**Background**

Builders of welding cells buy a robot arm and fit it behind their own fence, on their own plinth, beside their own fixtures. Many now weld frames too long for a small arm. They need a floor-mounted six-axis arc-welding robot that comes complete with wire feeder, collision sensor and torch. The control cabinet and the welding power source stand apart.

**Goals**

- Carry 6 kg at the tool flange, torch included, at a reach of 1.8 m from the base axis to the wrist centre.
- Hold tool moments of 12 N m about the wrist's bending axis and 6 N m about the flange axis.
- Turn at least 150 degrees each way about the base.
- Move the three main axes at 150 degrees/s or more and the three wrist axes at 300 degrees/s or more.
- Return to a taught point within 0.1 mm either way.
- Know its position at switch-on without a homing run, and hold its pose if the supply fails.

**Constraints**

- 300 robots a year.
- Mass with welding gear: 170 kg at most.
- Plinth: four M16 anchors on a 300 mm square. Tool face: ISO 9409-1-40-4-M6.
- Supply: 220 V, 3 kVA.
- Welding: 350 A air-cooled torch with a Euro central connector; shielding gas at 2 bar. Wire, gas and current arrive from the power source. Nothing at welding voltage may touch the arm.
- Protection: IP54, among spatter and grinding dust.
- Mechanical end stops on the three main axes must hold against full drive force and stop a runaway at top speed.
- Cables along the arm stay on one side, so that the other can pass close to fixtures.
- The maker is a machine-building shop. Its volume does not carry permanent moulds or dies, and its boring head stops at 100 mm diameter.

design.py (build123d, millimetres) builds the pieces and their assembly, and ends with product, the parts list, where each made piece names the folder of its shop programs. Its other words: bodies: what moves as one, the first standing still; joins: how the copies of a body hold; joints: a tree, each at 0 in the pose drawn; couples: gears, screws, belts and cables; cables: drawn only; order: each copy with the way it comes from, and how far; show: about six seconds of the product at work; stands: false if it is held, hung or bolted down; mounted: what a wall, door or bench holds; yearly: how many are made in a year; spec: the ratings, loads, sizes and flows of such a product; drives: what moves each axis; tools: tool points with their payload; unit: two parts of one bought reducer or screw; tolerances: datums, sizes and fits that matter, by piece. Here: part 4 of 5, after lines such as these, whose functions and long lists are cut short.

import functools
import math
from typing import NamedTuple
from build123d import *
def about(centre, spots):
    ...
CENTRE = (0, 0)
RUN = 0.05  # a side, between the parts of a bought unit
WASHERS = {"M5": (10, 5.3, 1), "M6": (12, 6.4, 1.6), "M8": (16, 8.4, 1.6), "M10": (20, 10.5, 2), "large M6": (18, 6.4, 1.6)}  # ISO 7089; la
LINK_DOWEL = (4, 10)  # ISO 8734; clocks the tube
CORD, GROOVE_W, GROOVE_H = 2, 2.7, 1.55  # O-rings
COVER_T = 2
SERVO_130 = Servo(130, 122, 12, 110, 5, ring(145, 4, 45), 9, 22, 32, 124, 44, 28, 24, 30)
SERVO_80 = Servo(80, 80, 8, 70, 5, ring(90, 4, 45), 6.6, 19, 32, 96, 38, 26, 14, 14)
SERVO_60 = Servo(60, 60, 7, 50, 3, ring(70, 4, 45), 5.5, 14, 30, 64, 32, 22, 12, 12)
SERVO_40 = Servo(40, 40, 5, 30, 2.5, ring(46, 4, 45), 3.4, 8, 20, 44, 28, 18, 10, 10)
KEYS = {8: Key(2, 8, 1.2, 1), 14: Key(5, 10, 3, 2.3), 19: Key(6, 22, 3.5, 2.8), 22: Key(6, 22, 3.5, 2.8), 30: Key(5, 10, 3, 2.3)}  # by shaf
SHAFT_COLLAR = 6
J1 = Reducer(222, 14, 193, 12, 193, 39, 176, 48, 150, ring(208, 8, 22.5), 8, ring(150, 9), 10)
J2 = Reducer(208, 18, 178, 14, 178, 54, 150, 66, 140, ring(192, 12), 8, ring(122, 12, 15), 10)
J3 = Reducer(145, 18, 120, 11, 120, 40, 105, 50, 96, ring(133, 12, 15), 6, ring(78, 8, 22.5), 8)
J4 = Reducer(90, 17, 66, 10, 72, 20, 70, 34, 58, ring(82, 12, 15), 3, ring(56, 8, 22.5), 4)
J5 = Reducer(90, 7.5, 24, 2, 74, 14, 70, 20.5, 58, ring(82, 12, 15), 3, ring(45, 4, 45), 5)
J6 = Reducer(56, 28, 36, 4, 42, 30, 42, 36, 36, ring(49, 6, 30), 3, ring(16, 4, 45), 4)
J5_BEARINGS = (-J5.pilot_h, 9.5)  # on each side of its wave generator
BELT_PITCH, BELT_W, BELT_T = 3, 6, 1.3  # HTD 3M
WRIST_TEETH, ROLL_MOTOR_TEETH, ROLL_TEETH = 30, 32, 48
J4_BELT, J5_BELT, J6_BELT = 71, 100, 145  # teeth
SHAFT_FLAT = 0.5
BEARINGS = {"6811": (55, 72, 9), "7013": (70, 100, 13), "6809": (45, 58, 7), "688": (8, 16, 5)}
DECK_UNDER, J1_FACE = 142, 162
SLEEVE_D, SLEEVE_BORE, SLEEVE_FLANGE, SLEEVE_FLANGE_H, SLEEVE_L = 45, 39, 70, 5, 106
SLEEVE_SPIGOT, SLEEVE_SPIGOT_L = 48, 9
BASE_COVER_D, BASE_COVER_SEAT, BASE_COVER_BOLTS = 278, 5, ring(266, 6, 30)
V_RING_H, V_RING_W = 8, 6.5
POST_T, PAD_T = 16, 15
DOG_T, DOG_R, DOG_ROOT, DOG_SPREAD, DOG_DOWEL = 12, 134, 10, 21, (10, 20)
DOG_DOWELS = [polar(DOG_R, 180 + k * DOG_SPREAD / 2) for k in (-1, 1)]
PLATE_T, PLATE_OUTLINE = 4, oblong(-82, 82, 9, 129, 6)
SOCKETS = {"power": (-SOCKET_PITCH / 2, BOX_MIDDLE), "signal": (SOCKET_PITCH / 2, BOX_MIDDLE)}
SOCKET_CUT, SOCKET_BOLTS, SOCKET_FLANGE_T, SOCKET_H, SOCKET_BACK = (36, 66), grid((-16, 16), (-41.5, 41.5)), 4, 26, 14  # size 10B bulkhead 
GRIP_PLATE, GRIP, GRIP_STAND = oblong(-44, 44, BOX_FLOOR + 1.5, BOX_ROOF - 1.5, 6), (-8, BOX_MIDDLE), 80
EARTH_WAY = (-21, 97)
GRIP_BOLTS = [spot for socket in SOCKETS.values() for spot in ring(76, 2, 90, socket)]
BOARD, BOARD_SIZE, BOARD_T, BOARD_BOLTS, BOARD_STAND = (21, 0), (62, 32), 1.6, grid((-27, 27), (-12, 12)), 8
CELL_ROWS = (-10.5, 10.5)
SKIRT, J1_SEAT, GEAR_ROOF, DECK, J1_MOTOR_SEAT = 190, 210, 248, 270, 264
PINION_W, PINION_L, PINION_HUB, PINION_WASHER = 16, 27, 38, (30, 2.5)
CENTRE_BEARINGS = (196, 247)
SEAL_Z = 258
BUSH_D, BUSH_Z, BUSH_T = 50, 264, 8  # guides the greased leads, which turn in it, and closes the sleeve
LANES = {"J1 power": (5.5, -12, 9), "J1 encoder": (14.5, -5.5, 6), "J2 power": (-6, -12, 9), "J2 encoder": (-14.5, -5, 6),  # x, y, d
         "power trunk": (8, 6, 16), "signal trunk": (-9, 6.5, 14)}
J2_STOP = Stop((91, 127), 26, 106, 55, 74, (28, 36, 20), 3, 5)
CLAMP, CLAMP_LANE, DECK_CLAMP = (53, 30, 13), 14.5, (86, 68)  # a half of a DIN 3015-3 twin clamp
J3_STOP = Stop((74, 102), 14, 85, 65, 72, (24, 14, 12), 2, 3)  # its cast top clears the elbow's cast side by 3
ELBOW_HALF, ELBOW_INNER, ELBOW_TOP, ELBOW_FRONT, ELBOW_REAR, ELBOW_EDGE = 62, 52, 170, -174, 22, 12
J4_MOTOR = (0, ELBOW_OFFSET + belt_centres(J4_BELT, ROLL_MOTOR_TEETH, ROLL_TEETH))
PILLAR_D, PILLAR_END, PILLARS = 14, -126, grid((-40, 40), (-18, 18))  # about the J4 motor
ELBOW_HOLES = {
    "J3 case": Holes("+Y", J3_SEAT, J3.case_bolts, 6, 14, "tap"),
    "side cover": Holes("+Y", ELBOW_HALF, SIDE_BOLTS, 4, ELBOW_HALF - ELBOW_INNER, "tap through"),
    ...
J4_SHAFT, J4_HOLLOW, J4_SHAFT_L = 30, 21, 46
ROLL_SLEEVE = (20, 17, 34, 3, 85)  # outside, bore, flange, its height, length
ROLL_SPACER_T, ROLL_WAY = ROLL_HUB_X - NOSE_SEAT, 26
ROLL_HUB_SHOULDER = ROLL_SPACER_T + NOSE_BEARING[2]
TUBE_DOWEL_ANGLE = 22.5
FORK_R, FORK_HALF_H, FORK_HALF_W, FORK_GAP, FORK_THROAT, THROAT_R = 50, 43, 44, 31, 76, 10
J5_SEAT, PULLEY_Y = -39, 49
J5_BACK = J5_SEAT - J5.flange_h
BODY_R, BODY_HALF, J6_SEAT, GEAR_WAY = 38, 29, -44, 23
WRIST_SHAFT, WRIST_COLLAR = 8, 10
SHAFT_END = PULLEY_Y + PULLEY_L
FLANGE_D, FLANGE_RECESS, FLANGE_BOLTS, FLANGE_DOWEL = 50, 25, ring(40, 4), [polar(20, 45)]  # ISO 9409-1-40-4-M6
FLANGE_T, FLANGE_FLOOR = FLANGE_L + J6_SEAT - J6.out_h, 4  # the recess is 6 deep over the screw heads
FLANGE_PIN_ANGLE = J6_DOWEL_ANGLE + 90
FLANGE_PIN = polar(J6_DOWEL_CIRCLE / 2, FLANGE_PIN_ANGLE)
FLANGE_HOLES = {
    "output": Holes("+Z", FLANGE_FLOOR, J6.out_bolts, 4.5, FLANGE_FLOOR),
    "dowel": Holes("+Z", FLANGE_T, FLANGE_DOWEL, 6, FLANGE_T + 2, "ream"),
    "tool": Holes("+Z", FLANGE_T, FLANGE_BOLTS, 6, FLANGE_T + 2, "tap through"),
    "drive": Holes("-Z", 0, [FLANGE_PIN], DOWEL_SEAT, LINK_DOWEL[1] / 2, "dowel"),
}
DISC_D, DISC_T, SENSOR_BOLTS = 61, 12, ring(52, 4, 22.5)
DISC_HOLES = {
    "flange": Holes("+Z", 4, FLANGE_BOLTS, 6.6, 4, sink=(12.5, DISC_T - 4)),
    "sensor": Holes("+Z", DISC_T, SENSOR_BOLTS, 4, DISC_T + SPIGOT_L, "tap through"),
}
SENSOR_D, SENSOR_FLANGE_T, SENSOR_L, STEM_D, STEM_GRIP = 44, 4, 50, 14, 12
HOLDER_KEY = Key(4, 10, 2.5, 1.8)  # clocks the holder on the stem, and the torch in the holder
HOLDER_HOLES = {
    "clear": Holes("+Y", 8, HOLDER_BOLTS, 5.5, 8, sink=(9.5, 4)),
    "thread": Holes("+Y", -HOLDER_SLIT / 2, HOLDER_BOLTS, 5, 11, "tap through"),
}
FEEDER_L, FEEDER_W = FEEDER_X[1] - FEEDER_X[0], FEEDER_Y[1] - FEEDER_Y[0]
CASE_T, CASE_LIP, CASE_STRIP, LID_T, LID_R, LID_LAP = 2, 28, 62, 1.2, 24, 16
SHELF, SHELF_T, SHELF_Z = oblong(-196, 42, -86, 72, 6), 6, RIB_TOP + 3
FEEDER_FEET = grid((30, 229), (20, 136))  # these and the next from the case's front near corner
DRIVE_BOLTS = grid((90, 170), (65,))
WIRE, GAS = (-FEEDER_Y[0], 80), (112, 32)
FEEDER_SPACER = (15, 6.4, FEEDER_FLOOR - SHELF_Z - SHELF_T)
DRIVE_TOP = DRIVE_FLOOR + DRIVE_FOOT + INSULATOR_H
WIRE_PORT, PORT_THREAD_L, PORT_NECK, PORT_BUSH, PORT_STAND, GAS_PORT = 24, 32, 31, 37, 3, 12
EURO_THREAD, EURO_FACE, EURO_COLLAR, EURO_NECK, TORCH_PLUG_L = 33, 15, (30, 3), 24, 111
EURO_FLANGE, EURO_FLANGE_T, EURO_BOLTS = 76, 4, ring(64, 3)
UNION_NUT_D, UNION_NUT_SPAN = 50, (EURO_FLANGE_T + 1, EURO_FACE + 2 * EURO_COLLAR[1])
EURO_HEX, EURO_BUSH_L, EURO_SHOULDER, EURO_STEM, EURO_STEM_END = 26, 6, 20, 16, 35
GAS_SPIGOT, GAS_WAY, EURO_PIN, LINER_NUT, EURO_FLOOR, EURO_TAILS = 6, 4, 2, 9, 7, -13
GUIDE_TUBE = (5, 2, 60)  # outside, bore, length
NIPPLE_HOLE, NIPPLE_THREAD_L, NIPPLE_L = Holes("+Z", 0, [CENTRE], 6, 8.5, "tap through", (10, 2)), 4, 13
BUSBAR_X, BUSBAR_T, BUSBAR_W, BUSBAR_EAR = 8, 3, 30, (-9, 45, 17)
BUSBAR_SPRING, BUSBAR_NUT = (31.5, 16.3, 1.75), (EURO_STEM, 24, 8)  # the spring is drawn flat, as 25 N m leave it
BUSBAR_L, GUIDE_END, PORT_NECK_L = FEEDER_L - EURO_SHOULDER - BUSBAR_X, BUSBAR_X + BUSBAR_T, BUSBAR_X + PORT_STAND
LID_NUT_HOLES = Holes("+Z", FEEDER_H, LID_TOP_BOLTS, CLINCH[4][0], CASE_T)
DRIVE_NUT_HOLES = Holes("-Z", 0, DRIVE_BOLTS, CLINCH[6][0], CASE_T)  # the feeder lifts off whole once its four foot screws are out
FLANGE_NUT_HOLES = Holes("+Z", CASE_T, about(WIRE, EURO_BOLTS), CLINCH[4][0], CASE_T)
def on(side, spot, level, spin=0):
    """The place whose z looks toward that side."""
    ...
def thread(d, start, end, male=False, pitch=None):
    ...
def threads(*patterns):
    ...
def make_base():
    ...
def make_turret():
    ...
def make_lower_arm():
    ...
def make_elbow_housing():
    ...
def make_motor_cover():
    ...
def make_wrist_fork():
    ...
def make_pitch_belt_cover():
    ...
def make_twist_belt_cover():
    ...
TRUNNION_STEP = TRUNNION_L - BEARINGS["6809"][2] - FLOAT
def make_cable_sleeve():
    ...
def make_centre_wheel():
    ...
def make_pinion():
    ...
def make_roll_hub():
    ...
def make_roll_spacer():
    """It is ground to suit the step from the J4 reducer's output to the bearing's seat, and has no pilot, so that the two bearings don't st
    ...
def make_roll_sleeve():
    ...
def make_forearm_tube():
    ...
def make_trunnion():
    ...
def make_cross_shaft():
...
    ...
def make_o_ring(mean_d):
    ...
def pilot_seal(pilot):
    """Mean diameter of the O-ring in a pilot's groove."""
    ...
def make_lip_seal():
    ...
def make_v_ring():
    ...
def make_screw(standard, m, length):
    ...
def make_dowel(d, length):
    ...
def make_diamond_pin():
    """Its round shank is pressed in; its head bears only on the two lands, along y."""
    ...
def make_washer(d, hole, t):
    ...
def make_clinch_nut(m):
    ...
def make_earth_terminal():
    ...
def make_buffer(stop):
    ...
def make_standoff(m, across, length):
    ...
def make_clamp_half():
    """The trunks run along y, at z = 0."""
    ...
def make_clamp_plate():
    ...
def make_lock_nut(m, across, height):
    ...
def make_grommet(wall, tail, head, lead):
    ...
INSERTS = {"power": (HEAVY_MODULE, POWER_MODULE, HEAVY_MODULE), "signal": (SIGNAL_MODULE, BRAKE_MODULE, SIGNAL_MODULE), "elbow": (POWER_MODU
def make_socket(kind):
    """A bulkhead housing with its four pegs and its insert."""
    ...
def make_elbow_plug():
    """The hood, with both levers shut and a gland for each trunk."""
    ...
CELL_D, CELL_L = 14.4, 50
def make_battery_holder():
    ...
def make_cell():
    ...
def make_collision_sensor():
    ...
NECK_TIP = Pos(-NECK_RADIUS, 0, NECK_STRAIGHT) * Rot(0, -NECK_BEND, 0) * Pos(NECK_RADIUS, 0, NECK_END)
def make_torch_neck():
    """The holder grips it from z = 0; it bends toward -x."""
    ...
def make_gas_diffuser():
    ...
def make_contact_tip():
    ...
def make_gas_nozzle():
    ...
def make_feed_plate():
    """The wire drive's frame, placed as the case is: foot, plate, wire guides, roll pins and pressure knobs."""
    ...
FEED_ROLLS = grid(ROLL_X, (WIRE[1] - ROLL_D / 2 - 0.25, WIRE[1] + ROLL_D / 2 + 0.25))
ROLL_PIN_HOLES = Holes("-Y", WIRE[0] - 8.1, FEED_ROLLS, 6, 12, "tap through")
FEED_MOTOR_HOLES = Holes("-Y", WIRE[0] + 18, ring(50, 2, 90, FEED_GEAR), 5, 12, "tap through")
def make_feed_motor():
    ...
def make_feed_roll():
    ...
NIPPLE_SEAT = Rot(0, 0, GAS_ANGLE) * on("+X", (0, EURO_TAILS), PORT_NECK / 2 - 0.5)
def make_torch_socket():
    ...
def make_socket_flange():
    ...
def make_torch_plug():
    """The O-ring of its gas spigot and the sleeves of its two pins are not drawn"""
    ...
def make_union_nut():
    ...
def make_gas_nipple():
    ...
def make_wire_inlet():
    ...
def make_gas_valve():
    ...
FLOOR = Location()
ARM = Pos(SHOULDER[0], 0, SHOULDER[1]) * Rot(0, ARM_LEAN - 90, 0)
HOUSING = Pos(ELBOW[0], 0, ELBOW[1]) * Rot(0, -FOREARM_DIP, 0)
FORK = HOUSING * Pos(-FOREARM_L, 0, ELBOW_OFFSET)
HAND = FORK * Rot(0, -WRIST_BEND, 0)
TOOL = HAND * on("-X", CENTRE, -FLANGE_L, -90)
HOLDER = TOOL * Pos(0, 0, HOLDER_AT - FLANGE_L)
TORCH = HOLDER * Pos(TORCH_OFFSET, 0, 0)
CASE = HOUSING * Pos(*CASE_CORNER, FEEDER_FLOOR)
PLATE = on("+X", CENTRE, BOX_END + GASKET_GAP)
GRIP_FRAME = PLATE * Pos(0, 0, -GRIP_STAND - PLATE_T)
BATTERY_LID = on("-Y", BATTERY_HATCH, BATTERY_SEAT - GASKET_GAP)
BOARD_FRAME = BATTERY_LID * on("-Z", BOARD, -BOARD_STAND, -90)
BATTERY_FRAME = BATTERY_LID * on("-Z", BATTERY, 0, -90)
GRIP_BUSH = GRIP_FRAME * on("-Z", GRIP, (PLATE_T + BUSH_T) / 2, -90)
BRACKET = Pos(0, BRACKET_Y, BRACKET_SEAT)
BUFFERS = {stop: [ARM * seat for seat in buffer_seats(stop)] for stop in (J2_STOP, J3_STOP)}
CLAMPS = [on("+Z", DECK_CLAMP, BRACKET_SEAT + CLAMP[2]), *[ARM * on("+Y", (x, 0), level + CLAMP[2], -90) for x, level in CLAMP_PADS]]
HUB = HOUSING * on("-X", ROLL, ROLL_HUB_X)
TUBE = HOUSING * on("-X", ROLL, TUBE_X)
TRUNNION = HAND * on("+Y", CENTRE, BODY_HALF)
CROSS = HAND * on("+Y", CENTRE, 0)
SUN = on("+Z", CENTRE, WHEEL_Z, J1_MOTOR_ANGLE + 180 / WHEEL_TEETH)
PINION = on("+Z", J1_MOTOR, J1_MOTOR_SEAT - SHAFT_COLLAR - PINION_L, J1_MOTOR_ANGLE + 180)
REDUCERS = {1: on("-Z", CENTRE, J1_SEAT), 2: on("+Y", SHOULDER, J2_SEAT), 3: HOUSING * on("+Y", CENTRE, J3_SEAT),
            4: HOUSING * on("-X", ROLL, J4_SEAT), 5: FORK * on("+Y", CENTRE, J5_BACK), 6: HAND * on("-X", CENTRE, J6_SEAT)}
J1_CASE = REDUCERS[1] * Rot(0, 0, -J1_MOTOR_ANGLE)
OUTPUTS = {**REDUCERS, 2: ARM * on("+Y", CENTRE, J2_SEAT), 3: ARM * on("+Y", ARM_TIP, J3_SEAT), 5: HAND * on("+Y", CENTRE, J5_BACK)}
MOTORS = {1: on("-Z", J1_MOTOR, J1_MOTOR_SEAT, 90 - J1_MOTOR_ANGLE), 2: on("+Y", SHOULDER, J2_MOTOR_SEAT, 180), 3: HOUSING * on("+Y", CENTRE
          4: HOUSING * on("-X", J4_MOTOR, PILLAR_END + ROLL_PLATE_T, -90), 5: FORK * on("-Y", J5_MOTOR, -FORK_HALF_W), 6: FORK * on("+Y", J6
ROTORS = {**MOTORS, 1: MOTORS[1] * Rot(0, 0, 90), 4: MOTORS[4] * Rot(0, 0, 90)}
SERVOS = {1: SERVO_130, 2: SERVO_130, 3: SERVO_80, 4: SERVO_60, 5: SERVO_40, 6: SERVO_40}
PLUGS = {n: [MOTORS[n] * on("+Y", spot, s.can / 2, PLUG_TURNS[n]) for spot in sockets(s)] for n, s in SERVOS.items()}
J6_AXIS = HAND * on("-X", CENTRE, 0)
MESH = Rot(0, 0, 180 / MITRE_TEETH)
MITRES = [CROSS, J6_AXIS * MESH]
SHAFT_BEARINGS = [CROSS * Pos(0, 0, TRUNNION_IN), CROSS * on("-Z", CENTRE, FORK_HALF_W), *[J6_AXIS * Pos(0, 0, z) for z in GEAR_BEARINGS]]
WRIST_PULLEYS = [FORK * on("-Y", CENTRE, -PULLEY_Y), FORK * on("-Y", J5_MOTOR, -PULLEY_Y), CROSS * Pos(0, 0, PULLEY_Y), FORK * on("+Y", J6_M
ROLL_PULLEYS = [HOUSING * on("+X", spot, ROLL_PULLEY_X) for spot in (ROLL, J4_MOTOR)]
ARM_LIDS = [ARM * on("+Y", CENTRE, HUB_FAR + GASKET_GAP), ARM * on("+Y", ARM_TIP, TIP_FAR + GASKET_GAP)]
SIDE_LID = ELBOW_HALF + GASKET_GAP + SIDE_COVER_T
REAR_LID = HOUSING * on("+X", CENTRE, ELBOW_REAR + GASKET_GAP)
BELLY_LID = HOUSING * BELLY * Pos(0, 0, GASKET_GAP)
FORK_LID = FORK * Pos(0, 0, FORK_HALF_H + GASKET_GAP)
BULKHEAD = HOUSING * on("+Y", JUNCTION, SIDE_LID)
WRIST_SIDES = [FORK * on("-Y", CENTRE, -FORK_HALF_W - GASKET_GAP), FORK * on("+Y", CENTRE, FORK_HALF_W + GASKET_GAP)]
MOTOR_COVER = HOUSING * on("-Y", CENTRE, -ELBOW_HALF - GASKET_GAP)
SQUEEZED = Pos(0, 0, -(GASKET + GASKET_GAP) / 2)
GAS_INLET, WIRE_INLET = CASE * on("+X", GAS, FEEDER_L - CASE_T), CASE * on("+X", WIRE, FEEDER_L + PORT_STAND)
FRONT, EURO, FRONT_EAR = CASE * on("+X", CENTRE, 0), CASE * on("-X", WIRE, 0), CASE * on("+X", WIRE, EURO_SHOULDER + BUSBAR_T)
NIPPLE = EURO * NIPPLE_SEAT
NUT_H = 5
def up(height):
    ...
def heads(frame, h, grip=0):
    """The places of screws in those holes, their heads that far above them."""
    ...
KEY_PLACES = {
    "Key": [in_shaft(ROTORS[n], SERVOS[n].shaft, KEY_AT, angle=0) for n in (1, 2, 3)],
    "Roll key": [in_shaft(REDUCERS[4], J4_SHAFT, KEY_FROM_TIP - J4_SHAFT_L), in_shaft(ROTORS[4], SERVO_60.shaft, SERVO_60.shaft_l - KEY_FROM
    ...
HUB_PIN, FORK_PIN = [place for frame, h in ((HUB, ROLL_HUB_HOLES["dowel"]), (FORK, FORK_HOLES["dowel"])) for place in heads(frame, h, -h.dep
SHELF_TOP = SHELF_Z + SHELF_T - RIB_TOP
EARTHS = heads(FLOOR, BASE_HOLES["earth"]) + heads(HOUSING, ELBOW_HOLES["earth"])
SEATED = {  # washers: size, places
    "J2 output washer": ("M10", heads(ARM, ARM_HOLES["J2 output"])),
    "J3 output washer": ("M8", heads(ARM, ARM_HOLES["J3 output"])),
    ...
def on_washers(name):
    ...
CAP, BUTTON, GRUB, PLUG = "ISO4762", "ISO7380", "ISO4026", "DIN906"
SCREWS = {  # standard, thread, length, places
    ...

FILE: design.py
    "Pulley screw": (GRUB, 3, 5, [heads(p, pulley_thread(d), -SHAFT_FLAT)[0] for p, d in zip(WRIST_PULLEYS + ROLL_PULLEYS, [WRIST_SHAFT] * 4 + [J4_SHAFT, SERVO_60.shaft])]),
    "Mitre screw": (GRUB, 3, 4, [heads(p, MITRE_THREAD, -SHAFT_FLAT)[0] for p in MITRES]),
    "Disc screw": (BUTTON, 6, 12, on_washers("Disc washer")),
    "Sensor screw": (CAP, 4, 12, heads(TOOL, DISC_HOLES["sensor"], SENSOR_FLANGE_T)),
    "Holder screw": (CAP, 5, 20, heads(HOLDER, HOLDER_HOLES["clear"])),
    "Shelf screw": (BUTTON, 6, 25, on_washers("Shelf washer")),
    "Feeder foot screw": (CAP, 6, 20, on_washers("Foot washer")),
    "Wire drive screw": (CAP, 6, 35, on_washers("Drive washer")),
    "Feed motor screw": (CAP, 5, 20, heads(CASE, FEED_MOTOR_HOLES, 10)),
    "Feed roll screw": (BUTTON, 6, 10, heads(CASE, ROLL_PIN_HOLES)),
    "Lid screw": (BUTTON, 4, 8, heads(CASE, LID_NUT_HOLES, LID_T)),
    "Torch socket screw": (BUTTON, 4, 10, [EURO * on("+Z", s, EURO_FLANGE_T) for s in EURO_BOLTS]),
}


def copies(piece, *places):
    return [place * piece for place in places]


def washers(name):
    size, places = SEATED[name]
    return copies(make_washer(*WASHERS[size]), *places)


def screws(name):
    *size, places = SCREWS[name]
    return copies(make_screw(*size), *places)


if __name__ == "__main__":
    assembly = Compound(children=[
        FLOOR * make_base(),  # Base-1
        up(BASE_COVER_SEAT - COVER_T) * make_base_cover(),  # Base cover-1
        up(J1_FACE - SLEEVE_FLANGE_H) * make_cable_sleeve(),  # Cable sleeve-1
        up(J1_FACE - SLEEVE_FLANGE_H - SLEEVE_SPIGOT_L / 2) * make_o_ring(pilot_seal(SLEEVE_SPIGOT)),  # Sleeve seal-1
        up(SKIRT - V_RING_H) * make_v_ring(),  # Skirt seal-1
        PLATE * make_connector_plate(),  # Connector plate-1
        PLATE * SQUEEZED * make_plate_gasket(),  # Plate gasket-1
        PLATE * on("+Z", SOCKETS["power"], PLATE_T) * make_socket("power"),  # Base socket-1
        PLATE * on("+Z", SOCKETS["signal"], PLATE_T) * make_socket("signal"),  # Signal socket-1
        *copies(make_standoff(3, 5.5, BOARD_STAND), *[BOARD_FRAME * on("+Z", s, -BOARD_STAND) for s in BOARD_BOLTS]),  # Standoff
        BOARD_FRAME * make_battery_board(),  # Battery board-1
        *copies(make_standoff(5, 8, GRIP_STAND), *[PLATE * on("-Z", s, 0) for s in GRIP_BOLTS]),  # Grip pillar
        GRIP_FRAME * make_grip_plate(),  # Grip plate-1
        GRIP_BUSH * make_grip_bush(),  # Grip bush-1
        GRIP_FRAME * Pos(*EARTH_WAY) * make_grommet(PLATE_T, 3, 13, 3),  # Earth grommet-1
        BATTERY_LID * make_battery_cover(),  # Battery cover-1
        BATTERY_LID * SQUEEZED * make_battery_gasket(),  # Battery gasket-1
        BATTERY_FRAME * make_battery_holder(),  # Battery holder-1
        *copies(make_cell(), *[BATTERY_FRAME * on("+X", (v, 9), -CELL_L / 2) for v in CELL_ROWS]),  # Lithium cell
        FLOOR * make_stop_post(),  # Stop post-1
        *copies(make_stop_pad(), on("-Y", CENTRE, -POST_T / 2), on("-Y", CENTRE, POST_T / 2 + PAD_T)),  # Stop pad
        FLOOR * make_turret(),  # Turret-1
        J1_CASE * make_cycloid_case(J1),  # J1 reducer case-1
        OUTPUTS[1] * make_cycloid_output(J1),  # J1 reducer output-1
        SUN * make_centre_sun(),  # J1 input gear-1
        REDUCERS[1] * up(-J1.pilot_h / 2) * make_o_ring(pilot_seal(J1.pilot)),  # J1 case seal-1
        OUTPUTS[1] * up(J1.out_h - GROOVE_H + CORD / 2) * make_o_ring(face_seal(J1)),  # J1 output seal-1
        SUN * make_centre_wheel(),  # Centre wheel-1
        *copies(make_open_bearing_ring("6811", "inner"), *map(up, CENTRE_BEARINGS)),  # Centre bearing inner
        *copies(make_open_bearing_ring("6811", "outer"), *map(up, CENTRE_BEARINGS)),  # Centre bearing outer
        up(SEAL_Z) * make_lip_seal(),  # Sleeve lip seal-1

        up(WAVE_FLOOR) * make_wave_washer(),  # Wave washer-1
        up(BUSH_Z) * make_harness_bush(),  # Harness bush-1
        PINION * make_pinion(),  # Pinion-1
        PINION * up(-PINION_WASHER[1]) * make_pinion_washer(),  # Pinion washer-1
        *copies(make_key(KEYS[SERVO_130.shaft]), *KEY_PLACES["Key"]),  # Key
        *copies(make_key(KEYS[SERVO_60.shaft]), *KEY_PLACES["Roll key"]),  # Roll key
        *copies(make_key(KEYS[WRIST_SHAFT]), *KEY_PLACES["Wrist key"]),  # Wrist key
        *copies(make_key(HOLDER_KEY), *KEY_PLACES["Holder key"]),  # Holder key
        *copies(make_servo_stator(SERVO_130), MOTORS[1], MOTORS[2]),  # Turret servo stator
        *copies(make_servo_rotor(SERVO_130), ROTORS[1], ROTORS[2]),  # Turret servo rotor
        *copies(make_servo_brake(SERVO_130), MOTORS[1], MOTORS[2]),  # Turret servo brake
        *copies(make_servo_encoder(SERVO_130), MOTORS[1], MOTORS[2]),  # Turret servo encoder
        *copies(make_servo_plug(SERVO_130), *PLUGS[1], *PLUGS[2]),  # Turret servo plug
        up(SKIRT - DOG_T) * make_stop_dog(),  # Stop dog-1
        *copies(make_dowel(*DOG_DOWEL), *[on("+Z", s, SKIRT - DOG_T) for s in DOG_DOWELS]),  # Dog dowel
        BRACKET * make_harness_bracket(),  # Harness bracket-1
        *copies(make_clamp_half(), *[place * Rot(flip, 0, 0) for place in CLAMPS for flip in (180, 0)]),  # Clamp half
        *copies(make_clamp_plate(), *[place * up(CLAMP[2]) for place in CLAMPS]),  # Clamp plate
        *washers("Clamp washer"),  # Clamp washer
        REDUCERS[2] * make_cycloid_case(J2),  # J2 reducer case-1
        OUTPUTS[2] * make_cycloid_output(J2),  # J2 reducer output-1
        ROTORS[2] * up(SHAFT_COLLAR) * make_input_gear(SERVO_130),  # J2 input gear-1
        REDUCERS[2] * up(-J2.pilot_h / 2) * make_o_ring(pilot_seal(J2.pilot)),  # J2 case seal-1
        OUTPUTS[2] * up(J2.out_h - GROOVE_H + CORD / 2) * make_o_ring(face_seal(J2)),  # J2 output seal-1
        *copies(make_o_ring(pilot_seal(SERVO_130.pilot)), *[MOTORS[n] * up(SERVO_130.pilot_h / 2) for n in (1, 2)]),  # Turret servo seal
        ARM * make_lower_arm(),  # Lower arm-1
        ARM_LIDS[0] * make_shoulder_cover(),  # Shoulder cover-1
        ARM_LIDS[0] * SQUEEZED * make_shoulder_gasket(),  # Shoulder gasket-1
        ARM_LIDS[1] * make_arm_tip_cover(),  # Arm tip cover-1
        ARM_LIDS[1] * SQUEEZED * make_arm_tip_gasket(),  # Arm tip gasket-1
        *washers("J2 output washer"),  # J2 output washer
        *washers("J3 output washer"),  # J3 output washer
        *copies(make_earth_terminal(), *EARTHS),  # Earth terminal
        *copies(make_buffer(J2_STOP), *BUFFERS[J2_STOP]),  # Buffer
        *copies(make_buffer(J3_STOP), *BUFFERS[J3_STOP]),  # Elbow buffer
        HOUSING * make_elbow_housing(),  # Elbow housing-1
        REDUCERS[3] * make_cycloid_case(J3),  # J3 reducer case-1
        OUTPUTS[3] * make_cycloid_output(J3),  # J3 reducer output-1
        ROTORS[3] * up(SHAFT_COLLAR) * make_input_gear(SERVO_80),  # J3 input gear-1
        REDUCERS[3] * up(-J3.pilot_h / 2) * make_o_ring(pilot_seal(J3.pilot)),  # J3 case seal-1
        OUTPUTS[3] * up(J3.out_h - GROOVE_H + CORD / 2) * make_o_ring(face_seal(J3)),  # J3 output seal-1
        MOTORS[3] * make_servo_stator(SERVO_80),  # Elbow servo stator-1
        ROTORS[3] * make_servo_rotor(SERVO_80),  # Elbow servo rotor-1
        MOTORS[3] * make_servo_brake(SERVO_80),  # Elbow servo brake-1
        MOTORS[3] * make_servo_encoder(SERVO_80),  # Elbow servo encoder-1
        *copies(make_servo_plug(SERVO_80), *PLUGS[3]),  # Elbow servo plug
        MOTORS[3] * up(SERVO_80.pilot_h / 2) * make_o_ring(pilot_seal(SERVO_80.pilot)),  # Elbow servo seal-1
        MOTOR_COVER * make_motor_cover(),  # Motor cover-1
        MOTOR_COVER * SQUEEZED * make_motor_cover_gasket(),  # Motor cover gasket-1
        HOUSING * on("-Y", CENTRE, SIDE_LID) * make_side_cover(),  # Side cover-1
        HOUSING * on("-Y", CENTRE, ELBOW_HALF) * SQUEEZED * make_side_gasket(),  # Side gasket-1
        BULKHEAD * make_socket("elbow"),  # Elbow connector-1
        BULKHEAD * make_elbow_plug(),  # Elbow plug-1
        REAR_LID * make_rear_cover(),  # Rear cover-1
        REAR_LID * SQUEEZED * make_rear_gasket(),  # Rear gasket-1
        BELLY_LID * make_elbow_hatch(),  # Elbow hatch-1
        BELLY_LID * SQUEEZED * make_hatch_gasket(),  # Hatch gasket-1
        REDUCERS[4] * make_wave_case(J4, J4_SHAFT + 2 * RUN),  # J4 circular spline-1
        OUTPUTS[4] * make_wave_output(J4, J4_HOLLOW),  # J4 flexspline-1
        REDUCERS[4] * make_wave_generator(J4, J4_SHAFT, J4_SHAFT_L, J4_HOLLOW),  # J4 wave generator-1
        MOTORS[4] * make_servo_stator(SERVO_60),  # Roll servo stator-1
        ROTORS[4] * make_servo_rotor(SERVO_60),  # Roll servo rotor-1
        MOTORS[4] * make_servo_brake(SERVO_60),  # Roll servo brake-1
        MOTORS[4] * make_servo_encoder(SERVO_60),  # Roll servo encoder-1
        *copies(make_servo_plug(SERVO_60), *PLUGS[4]),  # Roll servo plug
        HOUSING * on("+X", J4_MOTOR, PILLAR_END) * make_roll_motor_plate(),  # Roll motor plate-1
        ROLL_PULLEYS[0] * make_pulley(ROLL_TEETH, J4_SHAFT),  # Roll pulley-1
        ROLL_PULLEYS[1] * make_pulley(ROLL_MOTOR_TEETH, SERVO_60.shaft),  # Roll motor pulley-1
        ROLL_PULLEYS[0] * Rot(0, 0, 90) * make_belt(J4_BELT, ROLL_TEETH, ROLL_MOTOR_TEETH),  # J4 belt-1
        HUB * make_roll_spacer(),  # Roll spacer-1
        HUB * up(ROLL_SPACER_T) * make_crossed_roller_ring("7013", "inner"),  # Nose bearing inner-1
        HUB * up(ROLL_SPACER_T) * make_crossed_roller_ring("7013", "outer"),  # Nose bearing outer-1
        HUB * up(ROLL_HUB_SHOULDER) * make_nose_retainer(),  # Nose retainer-1
        HUB * make_roll_hub(),  # Roll hub-1
        HUB * on("-Z", CENTRE, ROLL_SLEEVE[3]) * make_roll_sleeve(),  # Roll sleeve-1
        TUBE * make_forearm_tube(),  # Forearm tube-1
        *washers("Collar washer"),  # Collar washer
        *washers("Fork washer"),  # Fork washer
        HUB_PIN * make_dowel(*LINK_DOWEL),  # Link dowel-1
        FORK * make_wrist_fork(),  # Wrist fork-1
        *copies(make_servo_stator(SERVO_40), MOTORS[5], MOTORS[6]),  # Wrist servo stator
        *copies(make_servo_rotor(SERVO_40), ROTORS[5], ROTORS[6]),  # Wrist servo rotor
        *copies(make_servo_brake(SERVO_40), MOTORS[5], MOTORS[6]),  # Wrist servo brake
        *copies(make_servo_encoder(SERVO_40), MOTORS[5], MOTORS[6]),  # Wrist servo encoder
        *copies(make_servo_plug(SERVO_40), *PLUGS[5], *PLUGS[6]),  # Wrist servo plug
        *copies(make_wrist_motor_plate(), MOTORS[5], MOTORS[6]),  # Wrist motor plate
        *copies(make_pulley(WRIST_TEETH, WRIST_SHAFT), *WRIST_PULLEYS),  # Wrist pulley
        FORK * on("-Y", CENTRE, -PULLEY_Y) * make_belt(J5_BELT, WRIST_TEETH, WRIST_TEETH),  # J5 belt-1
        FORK * on("+Y", CENTRE, PULLEY_Y) * make_belt(J6_BELT, WRIST_TEETH, WRIST_TEETH),  # J6 belt-1
        REDUCERS[5] * make_wave_case(J5, BEARINGS["688"][1]),  # J5 circular spline-1
        OUTPUTS[5] * make_wave_output(J5),  # J5 flexspline-1
        REDUCERS[5] * make_wave_generator(J5, WRIST_SHAFT, SHAFT_END + J5_BACK),  # J5 wave generator-1
        *copies(make_bearing_ring("688", "inner"), *[REDUCERS[5] * up(z) for z in J5_BEARINGS]),  # J5 input bearing inner
        *copies(make_bearing_ring("688", "outer"), *[REDUCERS[5] * up(z) for z in J5_BEARINGS]),  # J5 input bearing outer
        TRUNNION * up(TRUNNION_STEP) * make_bearing_ring("6809", "inner"),  # Cheek bearing inner-1
        TRUNNION * up(TRUNNION_STEP) * make_bearing_ring("6809", "outer"),  # Cheek bearing outer-1
        FORK * on("+Y", CENTRE, FORK_HALF_W) * make_bearing_retainer(),  # Bearing retainer-1
        *copies(make_wrist_gasket(), *[side * SQUEEZED for side in WRIST_SIDES]),  # Wrist gasket
        WRIST_SIDES[0] * make_pitch_belt_cover(),  # Pitch belt cover-1
        WRIST_SIDES[1] * make_twist_belt_cover(),  # Twist belt cover-1
        FORK_LID * make_wrist_panel(),  # Wrist panel-1
        FORK_LID * SQUEEZED * make_panel_gasket(),  # Panel gasket-1
        HAND * make_wrist_body(),  # Wrist body-1
        TRUNNION * make_trunnion(),  # Trunnion-1
        *copies(make_bearing_ring("688", "inner"), *SHAFT_BEARINGS),  # Shaft bearing inner
        *copies(make_bearing_ring("688", "outer"), *SHAFT_BEARINGS),  # Shaft bearing outer
        CROSS * make_cross_shaft(),  # Cross shaft-1
        CROSS * up(FORK_HALF_W) * make_spacer(),  # Spacer-1
        *copies(make_mitre_gear(), *MITRES),  # Mitre gear
        J6_AXIS * make_gear_spacer(),  # Gear spacer-1
        J6_AXIS * make_gear_cartridge(),  # Gear cartridge-1
        REDUCERS[6] * make_wave_case(J6, WRIST_COLLAR + 1),  # J6 circular spline-1
        OUTPUTS[6] * make_wave_output(J6),  # J6 flexspline-1
        REDUCERS[6] * MESH * make_wave_generator(J6, WRIST_SHAFT, -J6_SEAT - 8),  # J6 wave generator-1
        TOOL * up(-FLANGE_T) * make_tool_flange(),  # Tool flange-1
        *copies(make_diamond_pin(), TOOL * on("-Z", FLANGE_PIN, FLANGE_HOLES["drive"].depth - FLANGE_T, -FLANGE_PIN_ANGLE), FORK_PIN * Rot(0, 0, -TUBE_DOWEL_ANGLE)),  # Diamond pin
        TOOL * on("+Z", FLANGE_DOWEL[0], -FLANGE_T) * make_dowel(6, 20),  # Flange dowel-1
        TOOL * make_insulating_disc(),  # Insulating disc-1
        *washers("Disc washer"),  # Disc washer
        TOOL * up(DISC_T) * make_collision_sensor(),  # Collision sensor-1
        HOLDER * make_torch_holder(),  # Torch holder-1
        TORCH * make_torch_neck(),  # Torch neck-1
        TORCH * NECK_TIP * make_gas_diffuser(),  # Gas diffuser-1
        TORCH * NECK_TIP * make_contact_tip(),  # Contact tip-1
        TORCH * NECK_TIP * make_gas_nozzle(),  # Gas nozzle-1
        HOUSING * up(SHELF_Z) * make_feeder_shelf(),  # Feeder shelf-1
        *copies(make_shelf_ring(), *heads(HOUSING, ELBOW_HOLES["feeder"])),  # Shelf ring
        *copies(make_shelf_bush(), *[place * Rot(180, 0, 0) for place in heads(HOUSING, ELBOW_HOLES["feeder"], SHELF_TOP)]),  # Shelf bush
        *copies(make_washer(*FEEDER_SPACER), *[CASE * on("-Z", s, 0) for s in FEEDER_FEET]),  # Feeder spacer
        *copies(make_insulating_ring(), *[CASE * on("+Z", s, CASE_T) for s in DRIVE_BOLTS]),  # Insulating ring
        *copies(make_insulator(), *[CASE * on("-Z", s, DRIVE_TOP) for s in DRIVE_BOLTS]),  # Insulator
        *washers("Shelf washer"),  # Shelf washer
        *washers("Foot washer"),  # Foot washer
        *washers("Drive washer"),  # Drive washer
        *copies(make_clinch_nut(4), *[place * Rot(180, 0, 0) for place in heads(CASE, LID_NUT_HOLES, -CASE_T)]),  # Lid nut
        *copies(make_clinch_nut(4), *heads(FRONT, FLANGE_NUT_HOLES)),  # Torch socket nut
        *copies(make_clinch_nut(6), *heads(CASE, DRIVE_NUT_HOLES)),  # Wire drive nut
        CASE * make_feeder_case(),  # Feeder case-1
        FRONT * make_feeder_front(),  # Feeder front-1
        FRONT * up(FEEDER_L - CASE_T) * make_feeder_end(),  # Feeder end-1
        CASE * Pos(*CASE_LEAD) * make_grommet(CASE_T, 28, 15, 5),  # Lead grommet-1
        CASE * make_feeder_lid(),  # Feeder lid-1
        CASE * make_feed_plate(),  # Feed plate-1
        CASE * make_feed_motor(),  # Feed motor-1
        *copies(make_feed_roll(), *[CASE * on("-Y", s, WIRE[0]) for s in FEED_ROLLS]),  # Feed roll
        CASE * Pos(EURO_SHOULDER, WIRE[0] + BUSBAR_EAR[0], WIRE[1] + BUSBAR_EAR[1]) * Rot(180, 0, 0) * make_busbar(),  # Busbar-1
        FRONT_EAR * make_washer(*BUSBAR_SPRING),  # Busbar washer-1
        FRONT_EAR * up(BUSBAR_SPRING[2]) * make_lock_nut(*BUSBAR_NUT),  # Busbar nut-1
        EURO * make_torch_socket(),  # Torch socket-1
        EURO * make_socket_flange(),  # Socket flange-1
        EURO * up(EURO_FLOOR - GUIDE_TUBE[2]) * make_washer(*GUIDE_TUBE),  # Guide tube-1
        EURO * make_torch_plug(),  # Torch plug-1
        EURO * make_union_nut(),  # Union nut-1
        NIPPLE * make_gas_nipple(),  # Gas nipple-1
        CASE * on("-X", WIRE, FEEDER_L) * make_port_bush(),  # Port bush-1
        WIRE_INLET * make_wire_inlet(),  # Wire inlet-1
        GAS_INLET * make_gas_valve(),  # Gas valve-1
        GAS_INLET * up(CASE_T) * make_lock_nut(GAS_PORT, 17, NUT_H),  # Gas nut-1
        *screws("Sleeve screw"),  # Sleeve screw
        *screws("J1 output screw"),  # J1 output screw
        *screws("Base cover screw"),  # Base cover screw
        *screws("Plate screw"),  # Plate screw
        *screws("Socket screw"),  # Socket screw
        *screws("Board screw"),  # Board screw
        *screws("Battery cover screw"),  # Battery cover screw
        *screws("Cradle screw"),  # Cradle screw
        *screws("Pad screw"),  # Pad screw
        *screws("Grip plate screw"),  # Grip plate screw
        *screws("Drain plug"),  # Drain plug
        *screws("J1 case screw"),  # J1 case screw
        *screws("Wheel screw"),  # Wheel screw
        *screws("Pinion screw"),  # Pinion screw
        *screws("J1 motor screw"),  # J1 motor screw
        *screws("Dog screw"),  # Dog screw
        *screws("Bracket screw"),  # Bracket screw
        *screws("J1 grease plug"),  # J1 grease plug
        *screws("J2 grease plug"),  # J2 grease plug
        *screws("J2 case screw"),  # J2 case screw
        *screws("J2 motor screw"),  # J2 motor screw
        *screws("Input gear screw"),  # Input gear screw
        *screws("J2 output screw"),  # J2 output screw
        *screws("J3 output screw"),  # J3 output screw
        *screws("Arm grease plug"),  # Arm grease plug
        *screws("Elbow grease plug"),  # Elbow grease plug
        *screws("Earth screw"),  # Earth screw
        *screws("Arm cover screw"),  # Arm cover screw
        *screws("J2 buffer screw"),  # J2 buffer screw
        *screws("J3 buffer screw"),  # J3 buffer screw
        *screws("Clamp screw"),  # Clamp screw
        *screws("Connector screw"),  # Connector screw
        *screws("Draw screw"),  # Draw screw
        *screws("Wrist grease plug"),  # Wrist grease plug
        *screws("J3 case screw"),  # J3 case screw
        *screws("J3 motor screw"),  # J3 motor screw
        *screws("Motor cover screw"),  # Motor cover screw
        *screws("Side cover screw"),  # Side cover screw
        *screws("Rear cover screw"),  # Rear cover screw
        *screws("Hatch screw"),  # Hatch screw
        *screws("J4 case screw"),  # J4 case screw
        *screws("J4 motor screw"),  # J4 motor screw
        *screws("J4 plate screw"),  # J4 plate screw
        *screws("J4 output screw"),  # J4 output screw
        *screws("Nose screw"),  # Nose screw
        *screws("Collar screw"),  # Collar screw
        *screws("Fork screw"),  # Fork screw
        *screws("Wrist motor screw"),  # Wrist motor screw
        *screws("Wrist plate screw"),  # Wrist plate screw
        *screws("J5 case screw"),  # J5 case screw
        *screws("Retainer screw"),  # Retainer screw
        *screws("Belt cover screw"),  # Belt cover screw
        *screws("Panel screw"),  # Panel screw
        *screws("J5 output screw"),  # J5 output screw
        *screws("Trunnion screw"),  # Trunnion screw
        *screws("J6 case screw"),  # J6 case screw
        *screws("J6 output screw"),  # J6 output screw
        *screws("Pulley screw"),  # Pulley screw
        *screws("Mitre screw"),  # Mitre screw
        *screws("Disc screw"),  # Disc screw
        *screws("Sensor screw"),  # Sensor screw
        *screws("Holder screw"),  # Holder screw
        *screws("Shelf screw"),  # Shelf screw
        *screws("Feeder foot screw"),  # Feeder foot screw
        *screws("Wire drive screw"),  # Wire drive screw
        *screws("Feed motor screw"),  # Feed motor screw
        *screws("Feed roll screw"),  # Feed roll screw
        *screws("Lid screw"),  # Lid screw
        *screws("Torch socket screw"),  # Torch socket screw
    ])


# ---------------------------------------------------------------- the product
ORANGE, RED, BLACK, SERVO_GREY = "#f0321c paint", "#f5080a paint", "black paint", "#383838 paint"
IRON, ALLOY, PLATE_STEEL, SHEET_STEEL, SHEET_ALLOY, BAR_ALLOY = "cast iron", "aluminium A356", "mild steel S235", "steel DC01", "aluminium 5052-H32", "aluminium 6061-T6"
MADE = {  # the foundry solution treats and ages lower arm, elbow housing, forearm tube and wrist fork to T6 (yield 185 MPa) before they are machined
    "Base": (IRON, ORANGE), "Turret": ("ductile iron", ORANGE), "Lower arm": (ALLOY, ORANGE), "Elbow housing": (ALLOY, ORANGE),
    "Motor cover": (ALLOY, ORANGE), "Forearm tube": (ALLOY, ORANGE), "Wrist fork": (ALLOY, ORANGE),
    "Pitch belt cover": (ALLOY, ORANGE), "Twist belt cover": (ALLOY, ORANGE), "Wrist body": (BAR_ALLOY, ORANGE),
    "Cable sleeve": ("steel C45", "blackened steel"), "Centre wheel": ("alloy steel 42CrMo4", "steel"), "Pinion": ("alloy steel 42CrMo4", "steel"),
    "Roll hub": ("steel C45", "blackened steel"), "Roll sleeve": ("acetal (POM)", "white plastic"), "Trunnion": ("steel C45", "blackened steel"),
    "Cross shaft": ("alloy steel 42CrMo4", "steel"), "Spacer": ("steel C45", "steel"), "Tool flange": ("steel C45", "nickel"),
    "Insulating disc": ("phenolic laminate", "grey plastic"), "Insulator": ("phenolic laminate", "black plastic"), "Port bush": ("phenolic laminate", "black plastic"),
    **{name: ("phenolic laminate", "black plastic") for name in ("Insulating ring", "Shelf bush", "Shelf ring")}, "Busbar": ("copper", "tin"),
    "Roll spacer": ("steel C45", "steel"), "Nose retainer": ("structural steel S355", ORANGE),
    "Gear cartridge": ("steel C45", "steel"), "Gear spacer": ("steel C45", "steel"), "Torch holder": (BAR_ALLOY, "grey anodised aluminium"),
    "Stop post": ("structural steel S355", "blackened steel"), "Stop dog": ("structural steel S355", "blackened steel"), "Stop pad": ("TPU", "yellow rubber"),
    "Grip plate": (PLATE_STEEL, "zinc steel"), "Grip bush": ("rubber NBR", "black rubber"),
    "Base cover": (SHEET_STEEL, "zinc steel"), "Connector plate": (PLATE_STEEL, ORANGE), "Battery cover": (PLATE_STEEL, ORANGE),
    "Pinion washer": (PLATE_STEEL, "blackened steel"), "Harness bracket": (SHEET_STEEL, ORANGE),
    "Shoulder cover": (SHEET_ALLOY, ORANGE), "Arm tip cover": (SHEET_ALLOY, ORANGE), "Side cover": (SHEET_ALLOY, ORANGE), "Rear cover": (SHEET_ALLOY, ORANGE),
    "Roll motor plate": (PLATE_STEEL, "zinc steel"), "Wrist motor plate": (PLATE_STEEL, "zinc steel"), "Bearing retainer": (SHEET_STEEL, "zinc steel"),
    "Elbow hatch": (BAR_ALLOY, BLACK), "Wrist panel": (SHEET_ALLOY, BLACK),
    "Feeder shelf": (PLATE_STEEL, RED), "Feeder case": (SHEET_STEEL, BLACK), "Feeder end": (SHEET_STEEL, BLACK), "Feeder front": (SHEET_STEEL, BLACK), "Feeder lid": (SHEET_STEEL, RED),
    "Battery board": ("FR4", "green plastic"), "Harness bush": ("rubber NBR", "black rubber"),
    **{f"{name} gasket": ("rubber NBR", "black rubber") for name in ("Plate", "Battery", "Shoulder", "Arm tip", "Motor cover", "Side", "Rear", "Hatch", "Wrist", "Panel")},
}


def bought(name, finish, material, grams, tapped=()):
    return {"bought": name, "finish": finish, "material": material, "grams": grams, **({"threads": list(tapped)} if tapped else {})}


def axial(d, start, end, male=False, pitch=None):
    return thread(d, (0, 0, start), (0, 0, end), male, pitch)


def servo_pieces(family, rating, brake, grams, keyed=False):
    name = f"AC servo motor {rating}, 220 V, 5000 rpm at most, with 24 V {brake} N m brake, 17-bit absolute encoder and mating plugs"
    name += "; robot version with short keyed shaft, oil seal and grooved pilot" * keyed
    return {f"{family} servo stator": bought(name, SERVO_GREY, "steel", round(grams * 0.55)),
            f"{family} servo rotor": bought(name, "steel", "steel", round(grams * 0.24), threads(SHAFT_THREAD) if keyed else ()),
            f"{family} servo brake": bought(name, SERVO_GREY, "steel", round(grams * 0.16)),
            f"{family} servo encoder": bought(name, SERVO_GREY, "aluminium", round(grams * 0.04)),
            f"{family} servo plug": bought(name, SERVO_GREY, "aluminium", round(grams * 0.004))}


def cycloid_pieces(axis, g, rating, grams):
    name = f"cycloidal reducer {rating}"
    return {f"{axis} reducer case": bought(name, ORANGE if g is J2 else "blackened steel", "steel", round(grams * 0.36), threads(case_holes(g))),
            f"{axis} reducer output": bought(name, "steel", "steel", round(grams * 0.64), threads(output_holes(g))),
            f"{axis} input gear": bought(name, "steel", "steel", 660 if g is J1 else 140, threads(SUN_HOLES) if g is J1 else ()),
            f"{axis} case seal": o_ring(pilot_seal(g.pilot)), f"{axis} output seal": o_ring(face_seal(g))}


def wave_pieces(axis, g, rating, grams):
    name = f"strain wave reducer {rating}, with crossed roller output bearing" + " and input shaft on two ball bearings" * (g is not J6)
    return {**{f"{axis} input bearing {which}": bought(name, "steel", "bearing steel", 2) for which in ("inner", "outer") if g is J5},
            f"{axis} circular spline": bought(name, ORANGE if g is J6 else "steel", "steel", round(grams * 0.45)),
            f"{axis} flexspline": bought(name, "steel", "steel", round(grams * 0.42), threads(output_holes(g))),
            f"{axis} wave generator": bought(name, "steel", "steel", round(grams * 0.13))}


def bearing_pieces(family, number, grams, kind="ball bearing {}-2RS"):
    name = kind.format(number) + ", {} x {} x {}".format(*BEARINGS[number])
    return {f"{family} bearing {which}": bought(name, "steel", "bearing steel", grams / 2) for which in ("inner", "outer")}


def o_ring(mean_d):
    return {"bought": f"ORING {mean_d - CORD:g}x{CORD}", "material": "rubber NBR", "finish": "black rubber"}


def connector(kind):
    return f"heavy-duty modular connector 10B, keyed, two levers on the hood, with earth contact and three single modules: {', '.join(INSERTS[kind])}"


TORCH_NAME, WIRE_DRIVE = "MIG robot torch 350 A, air cooled, with liner", "four-roll wire drive with 24 V 80 W worm gear motor"
EURO_SOCKET = "Euro central torch socket, brass, in a moulded insulating flange with steel screw sleeves"
EURO_PLUG = "torch cable's Euro central plug, with gas spigot and its O-ring, two sprung pins, union nut and bend guard"
SCREW_FINISHES = {"Torch socket screw": "zinc steel", "Battery cover screw": ORANGE}
BOUGHT = {
    **servo_pieces("Turret", "130 mm 1.5 kW 4.8 N m", 12, 6800, True), **servo_pieces("Elbow", "80 mm 750 W 2.4 N m", 4, 3300, True),
    **servo_pieces("Roll", "60 mm 200 W 0.64 N m", 1.3, 1350), **servo_pieces("Wrist", "40 mm 100 W 0.32 N m", 0.32, 620),
    "Turret servo seal": o_ring(pilot_seal(SERVO_130.pilot)), "Elbow servo seal": o_ring(pilot_seal(SERVO_80.pilot)),
    # J2 is of the compact series, whose class 100 has a 208 flange. J6 is a size 14 gear set, 50 across, in the slim case that wrist makers order for it.
    **cycloid_pieces("J1", J1, "class 50, hollow, 32.54:1, 490 N m", 14600), **cycloid_pieces("J2", J2, "compact class 100, 161:1, 1000 N m", 13000),
    **cycloid_pieces("J3", J3, "class 20, 105:1, 167 N m", 4700),
    **wave_pieces("J4", J4, "size 20, hollow shaft, 50:1, 33 N m, 187 N m of tilt", 1380), **wave_pieces("J5", J5, "size 20, flat, 80:1, 24 N m", 640),
    **wave_pieces("J6", J6, "size 14, slim case, collared input shaft, 50:1, 7 N m", 480),

    **bearing_pieces("Centre", "6811", 84, "open ball bearing {}"), **bearing_pieces("Nose", "7013", 350, "crossed roller bearing {} UU, sealed, C 19.4 kN, C0 27.7 kN"),
    **bearing_pieces("Cheek", "6809", 40), **bearing_pieces("Shaft", "688", 4),
    "Skirt seal": bought("V-ring seal V-220L", "black rubber", "rubber NBR", 36),
    "Sleeve lip seal": bought("radial shaft seal 45 x 55 x 4", "black rubber", "rubber NBR", 4),
    **{name: bought(f"parallel key DIN 6885 A {key.width} x {key.width} x {key.length}", "steel", "steel", grams)
       for name, key, grams in (("Key", KEYS[SERVO_130.shaft], 6), ("Roll key", KEYS[SERVO_60.shaft], 2), ("Wrist key", KEYS[WRIST_SHAFT], 0.24), ("Holder key", HOLDER_KEY, 1))},
    "Wrist pulley": bought("timing pulley HTD 3M, 30 teeth, keyed bore 8", "aluminium", "aluminium", 18, threads(pulley_thread(WRIST_SHAFT))),
    "Roll pulley": bought("timing pulley HTD 3M, 48 teeth, keyed bore 30", "aluminium", "aluminium", 32, threads(pulley_thread(J4_SHAFT))),
    "Roll motor pulley": bought("timing pulley HTD 3M, 32 teeth, keyed bore 14", "aluminium", "aluminium", 19, threads(pulley_thread(SERVO_60.shaft))),
    **{f"J{n} belt": bought(f"timing belt HTD {teeth * BELT_PITCH}-3M-{BELT_W}", "black rubber", "rubber CR", teeth // 20) for n, teeth in ((4, J4_BELT), (5, J5_BELT), (6, J6_BELT))},
    "Mitre gear": bought("mitre gear module 1, 20 teeth, keyed bore 8, hardened", "steel", "steel", 14, threads(MITRE_THREAD)),
    **{name: bought("polyurethane block buffer {} x {} x {}, 95 Shore A, counterbored".format(*stop.buffer), "#d82814 rubber", "TPU", grams)
       for name, stop, grams in (("Buffer", J2_STOP, 22), ("Elbow buffer", J3_STOP, 4))},
    **{name: bought("hardened dowel pin ISO 8734 {} m6 x {}".format(*size), "steel", "bearing steel", grams) for name, size, grams in (("Dog dowel", DOG_DOWEL, 12), ("Link dowel", LINK_DOWEL, 1))},
    "Diamond pin": bought("hardened diamond locating pin {} x {}, shank m6, head g6".format(*LINK_DOWEL), "steel", "bearing steel", 0.8),
    "Flange dowel": {"bought": "ISO2338 6x20"}, "Lid nut": {"bought": "CLINCH M4"}, "Torch socket nut": {"bought": "CLINCH M4"}, "Wire drive nut": {"bought": "CLINCH M6"},
    **{name: bought("large washer ISO 7093 M6", "blackened steel", "steel", 2.8) if size == "large M6" else {"bought": f"ISO7089 {size}"} for name, (size, _) in SEATED.items()},
    "Sleeve seal": o_ring(pilot_seal(SLEEVE_SPIGOT)),
    "Wave washer": {**bought("bearing preload wave washer for a 72 mm bore, 0.6 thick, 3.5 free", "steel", "spring steel", 4), "flexible": True},
    "Earth terminal": bought("toothed ring terminal M4, 2.5 mm2", "tin", "copper", 1),
    "Feeder spacer": bought("spacer {} x {} x {}".format(*FEEDER_SPACER), "blackened steel", "steel", 11),
    "Lead grommet": bought("rubber sleeve grommet 10 x 28, for a 5 mm lead", "black rubber", "rubber NBR", 2),
    "Earth grommet": bought("rubber sleeve grommet 10 x 7, for a 3 mm lead", "black rubber", "rubber NBR", 1),
    "Standoff": bought("hexagon spacer M3 x 8, male and female", "brass", "brass", 2, [axial(3, 0, -PLATE_T, True), axial(3, BOARD_STAND, 2)]),
    "Grip pillar": bought(f"hexagon spacer M5 x {GRIP_STAND}, male and female", "zinc steel", "steel", 34, [axial(5, 0, -PLATE_T, True), axial(5, GRIP_STAND, GRIP_STAND - 10)]),
    **{name: bought(connector(kind), "grey paint", "aluminium", 190)
       for name, kind in (("Base socket", "power"), ("Signal socket", "signal"), ("Elbow connector", "elbow"), ("Elbow plug", "elbow"))},
    "Battery holder": bought("battery holder for 2 AA cells in parallel, with lead", "black plastic", "PP", 13),
    "Lithium cell": bought("primary lithium cell ER14505 3.6 V with diode", "blue plastic", "steel", 18),
    "Clamp half": bought("twin cable clamp DIN 3015-3, size 2, for 16 and 14", "black plastic", "PA6", 12),
    "Clamp plate": bought("cover plate DIN 3015-3, size 2", "blackened steel", "steel", 35),
    "Collision sensor": bought("torch collision sensor, 24 V break contact", "grey paint", "aluminium", 380),
    "Torch neck": bought(TORCH_NAME, "#383838 plastic", "copper", 230), "Gas diffuser": bought(TORCH_NAME, "brass", "brass", 30),
    "Contact tip": bought(TORCH_NAME, "copper", "copper", 12), "Gas nozzle": bought(TORCH_NAME, "brass", "brass", 55),
    "Torch plug": bought(EURO_PLUG, "#383838 plastic", "brass", 130),
    "Union nut": bought(EURO_PLUG, "#383838 plastic", "PA6-GF30", 22, [axial(EURO_THREAD, UNION_NUT_SPAN[0], EURO_FACE + EURO_COLLAR[1], pitch=2)]),
    "Torch socket": bought(EURO_SOCKET, "brass", "brass", 210, [axial(EURO_THREAD, EURO_FLANGE_T, EURO_FACE, True, 2), axial(EURO_STEM, -EURO_SHOULDER, -EURO_STEM_END, True, 1.5),
                                                                thread(NIPPLE_HOLE.d, NIPPLE_SEAT.position, (NIPPLE_SEAT * up(-NIPPLE_HOLE.depth)).position)]),
    "Socket flange": bought(EURO_SOCKET, "#383838 plastic", "PA6-GF30", 28),
    "Busbar washer": bought("disc spring DIN 2093 A 31.5, 2.45 free", "zinc steel", "spring steel", 8),
    "Busbar nut": bought("thin nut M16 x 1.5", "brass", "brass", 20, [axial(EURO_STEM, 0, BUSBAR_NUT[2], pitch=1.5)]),
    "Guide tube": bought("capillary wire guide tube {} x {} x {}".format(*GUIDE_TUBE), "brass", "brass", 8),
    "Wire inlet": bought("insulated wire conduit coupling with welding current terminal", "black plastic", "brass", 110, [axial(WIRE_PORT, -PORT_NECK_L, -PORT_THREAD_L, True, 1.5)]),
    "Feed plate": bought(WIRE_DRIVE, "aluminium", "aluminium", 720,
                         threads(ROLL_PIN_HOLES) + [thread(WIRE_PORT, (FEEDER_L - GUIDE_END, *WIRE), (FEEDER_L - PORT_THREAD_L, *WIRE), pitch=1.5)]),
    "Feed motor": bought(WIRE_DRIVE, BLACK, "steel", 1150, threads(FEED_MOTOR_HOLES)), "Feed roll": bought(WIRE_DRIVE, "steel", "steel", 90),
    "Gas valve": bought("solenoid gas valve 24 V 5 W", "brass", "brass", 140, [axial(GAS_PORT, 0, 16, True, 1)]),
    "Gas nipple": bought("hose nipple M6, sealant coated", "brass", "brass", 4, [axial(NIPPLE_HOLE.d, 0, -NIPPLE_THREAD_L, True)]),
    "Gas nut": bought("lock nut M12 x 1", "blackened steel", "steel", 5, [axial(GAS_PORT, 0, NUT_H, pitch=1)]),
    **{name: {"bought": f"{standard} M{m}x{length}", "finish": SCREW_FINISHES.get(name, "blackened steel")} for name, (standard, m, length, _) in SCREWS.items() if standard != PLUG},
    **{name: bought(f"taper plug DIN 906 M{m} x 1, sealant coated", "blackened steel", "steel", 2, [axial(m, 0, -length, True, 1)])  # drawn parallel
       for name, (standard, m, length, _) in SCREWS.items() if standard == PLUG},
}
COUNTS = {"Standoff": 4, "Lithium cell": 2, "Stop pad": 2, "Buffer": 2, "Insulator": 2, "Feeder spacer": 4, "Lid nut": 2, "Torch socket nut": 3, "Wire drive nut": 2, "Feed roll": 4,
          "Wrist motor plate": 2, "Wrist gasket": 2, "Centre bearing inner": 2, "Shaft bearing outer": 4, "J5 input bearing inner": 2, "J5 input bearing outer": 2,
          "Elbow buffer": 2, "Dog dowel": 2, "Grip pillar": 4, "Insulating ring": 2, "Shelf ring": 4, "Shelf bush": 4, "Holder key": 2,
          **{name: len(size[-1]) for name, size in (SCREWS | SEATED).items()}}
FAMILIES = {1: ("Turret", 1), 2: ("Turret", 2), 3: ("Elbow", 1), 4: ("Roll", 1), 5: ("Wrist", 1), 6: ("Wrist", 2)}


def each(*names):
    """Every copy of those pieces; a name with its number stands for that copy alone."""
    return [copy for name in names for copy in ([name] if "-" in name else [f"{name}-{k + 1}" for k in range(COUNTS.get(name, 1))])]


def servo(n, *parts):
    family, k = FAMILIES[n]
    return [f"{family} servo {part}-{i}" for part in parts for i in ((2 * k - 1, 2 * k) if part == "plug" else (k,))]


def motor(n):
    return servo(n, "stator", "brake", "encoder", "plug")


def at(frame, *where):
    return [round(v, 3) for v in (frame * Pos(*where or (0, 0, 0))).position]


def toward(frame, *way):
    return [round(v, 6) for v in ((frame * Pos(*way or (0, 0, 1))).position - frame.position).normalized()]


def hinge(name, fixed, moves, frame, *span):
    return {"name": name, "type": "hinge", "on": fixed, "moves": moves, "at": at(frame), "axis": toward(frame), **({"range": list(span)} if span else {})}


def put(frame, way, travel, *names):
    """A step of assembly: the copies come along the frame's z, from above (1) or below (-1)."""
    return {"put": each(*names), "from": toward(frame, 0, 0, way), "travel": travel}


def first(*names):
    return {"put": each(*names)}


def fasten(name, start=0, end=None, reach=15):
    _, _, length, places = SCREWS[name]
    return {"put": each(name)[start:end], "from": toward(places[start]), "travel": length + reach}


def moves(frame, *legs):
    return [[round(b - a, 3) for a, b in zip(at(frame), at(frame, *leg))] for leg in legs]


def fasten_beside_tube(joint, spots, way):
    """Each washer and screw is laid in from the side; the driver then comes straight along the tube."""
    return [{"put": [copy], "path": moves(TUBE, (0, 0, way * 40), (2 * u, 2 * v, 0))} for kind in ("washer", "screw") for copy, (u, v) in zip(each(f"{joint} {kind}"), spots)]


def lay_key(name, k):
    return {"put": [f"{name}-{k}"], "from": toward(KEY_PLACES[name][k - 1], 1, 0, 0), "travel": 80}


def clamp(k):
    return [f"Clamp half-{2 * k - 1}", f"Clamp half-{2 * k}", f"Clamp plate-{k}", f"Clamp washer-{k}", f"Clamp screw-{k}"]


def stretch(*names):
    return {"put": each(*names), "in_place": "opened"}


def loop_belt(n):
    return {"put": [f"J{n} belt-1"], "in_place": "wound"}  # the closed belt is looped on while a pulley or its motor is still loose


def unit(name, frame, way, travel, *steps_aside):
    return [{"group": name, "steps": list(steps_aside)}, {"put": [f"@{name}"], "from": toward(frame, 0, 0, way), "travel": travel}]


def keyed_servo(n, *fitting):
    return unit(f"J{n} servo", MOTORS[n], -1, 260, first(*motor(n), *servo(n, "rotor")), stretch(*servo(n, "seal")),
                lay_key("Key", n), *fitting)


def wrist_servo(n):
    k = n - 5
    return [*unit(f"J{n} servo", MOTORS[n], 1, 130, first(*servo(n, "stator", "rotor", "brake", "encoder")), put(MOTORS[n], 1, 30, f"Wrist motor plate-{k + 1}"),
                  fasten("Wrist motor screw", 4 * k, 4 * k + 4)),
            fasten("Wrist plate screw", 4 * k, 4 * k + 4), put(FORK, 1, 60, *servo(n, "plug")), lay_key("Wrist key", 2 * k + 1), lay_key("Wrist key", 2 * k + 2),
            *unit(f"J{n} belt drive", MOTORS[n], 1, 40, first(f"Wrist pulley-{2 * k + 1}", f"Wrist pulley-{2 * k + 2}"), loop_belt(n)),
            fasten("Pulley screw", 2 * k, 2 * k + 1), fasten("Pulley screw", 2 * k + 1, 2 * k + 2)]


def via(body, frame, where, way):
    return [body, at(frame, *where), toward(frame, *way)]


def into_plug(body, n, k):
    s = SERVOS[n]
    return via(body, PLUGS[n][k], (s.plug * 0.8, 0, s.plug_h - s.plug / 2), (-1, 0, 0))


def from_socket(kind, u, v):
    return via("base", PLATE, (*about(SOCKETS[kind], [(u, v)])[0], PLATE_T - SOCKET_BACK), (0, 0, -1))


def into_socket(kind, u, v):
    return [*from_socket(kind, u, v)[:2], toward(PLATE)]


def up_the_sleeve(contact, name, *bow):
    """A lead's diameter and its way from its socket, through the bush that grips it, to the bush that guides it on the turret."""
    x, y, d = LANES[name]
    return [d, from_socket("power" if "power" in name else "signal", *contact), *[via("base", GRIP_BUSH, (x, y, z), (0, 0, 1)) for z in (0, BUSH_T)],
            *[via("base", FLOOR, *stage) for stage in bow], *[via("base", frame, (x, y, 0), (0, 0, 1)) for frame in (BASE_BEND[-1:] if bow else BASE_BEND)],
            via("turret", FLOOR, (x, y, BUSH_Z + BUSH_T), (0, 0, 1))]


BASE_BEND = [Pos(48, -2, 71) * Rot(0, -65, 0), Pos(12, 0, 103) * Rot(0, -32, 0), up(DECK_UNDER + 4)]
J1_BOWS = [[((78, -43, 45), (-1, -0.5, -0.4)), ((15, -46, 70), (-0.6, 0.1, 1))],  # they give the two shortest leads 480 to twist in
           [((80, -44, 62), (-0.9, -1, -0.3)), ((27, -55, 77), (-1, 0.3, 1))]]
BACKUP_LOOP = [((183, -53, 93), (-1, 0, -0.1)), ((130, -53, 90), (-1, 0, 0)), ((102, -50, 62), (0, 0, -1)), ((130, -52, 34), (1, 0, 0)),  # slack to lay the battery cover down
               ((160, -52, 33), (1, 0, 0)), ((186, -26, 33), (0, 1, 0)), ((190, 14, 33), (0.2, 1, 0))]
TRUNK_WAYS = {  # spots and headings: the arch behind the J1 servo, the loop behind the shoulder and the loop behind the elbow
    "power trunk": ([((-6, 14, 363), (0.2, 0, 1)), ((35, 7, 413), (1, -0.2, 0.4)), ((86, -7, 411), (1, -0.3, -0.5)), ((122, -16, 363), (0.2, 0, -1)), ((109, 12, 293), (-0.5, 1, -0.8))],
                    [((-38, 264, 273), (-1, -0.1, -0.3)), ((-181, 239, 281), (-1, -0.2, 0.9)), ((-207, 217, 402), (0.6, -0.3, 1))],
                    [((82, 236, -44), (0.3, -0.3, 1)), ((77, 230, 33), (-0.5, 0.1, 1)), ((-63, 232, 83), (-1, -0.5, 0))]),
    "signal trunk": ([((-16, 27, 341), (0.2, 0.3, 1)), ((23, 24, 393), (1, -0.4, 0.5)), ((74, -3, 390), (1, -0.6, -0.7)), ((100, -16, 340), (0.1, 0.1, -1)), ((87, 8, 291), (-0.7, 1, -0.8))],
                     [((-16, 256, 301), (-1, 0.2, -0.4)), ((-186, 199, 275), (-1, -0.2, 0.9)), ((-202, 198, 392), (0.7, 0, 1))],
                     [((81, 225, -63), (0.9, -0.1, 1)), ((95, 229, 52), (-0.6, 0.2, 1)), ((-65, 232, 107), (-1, -0.6, 0.2))]),
}
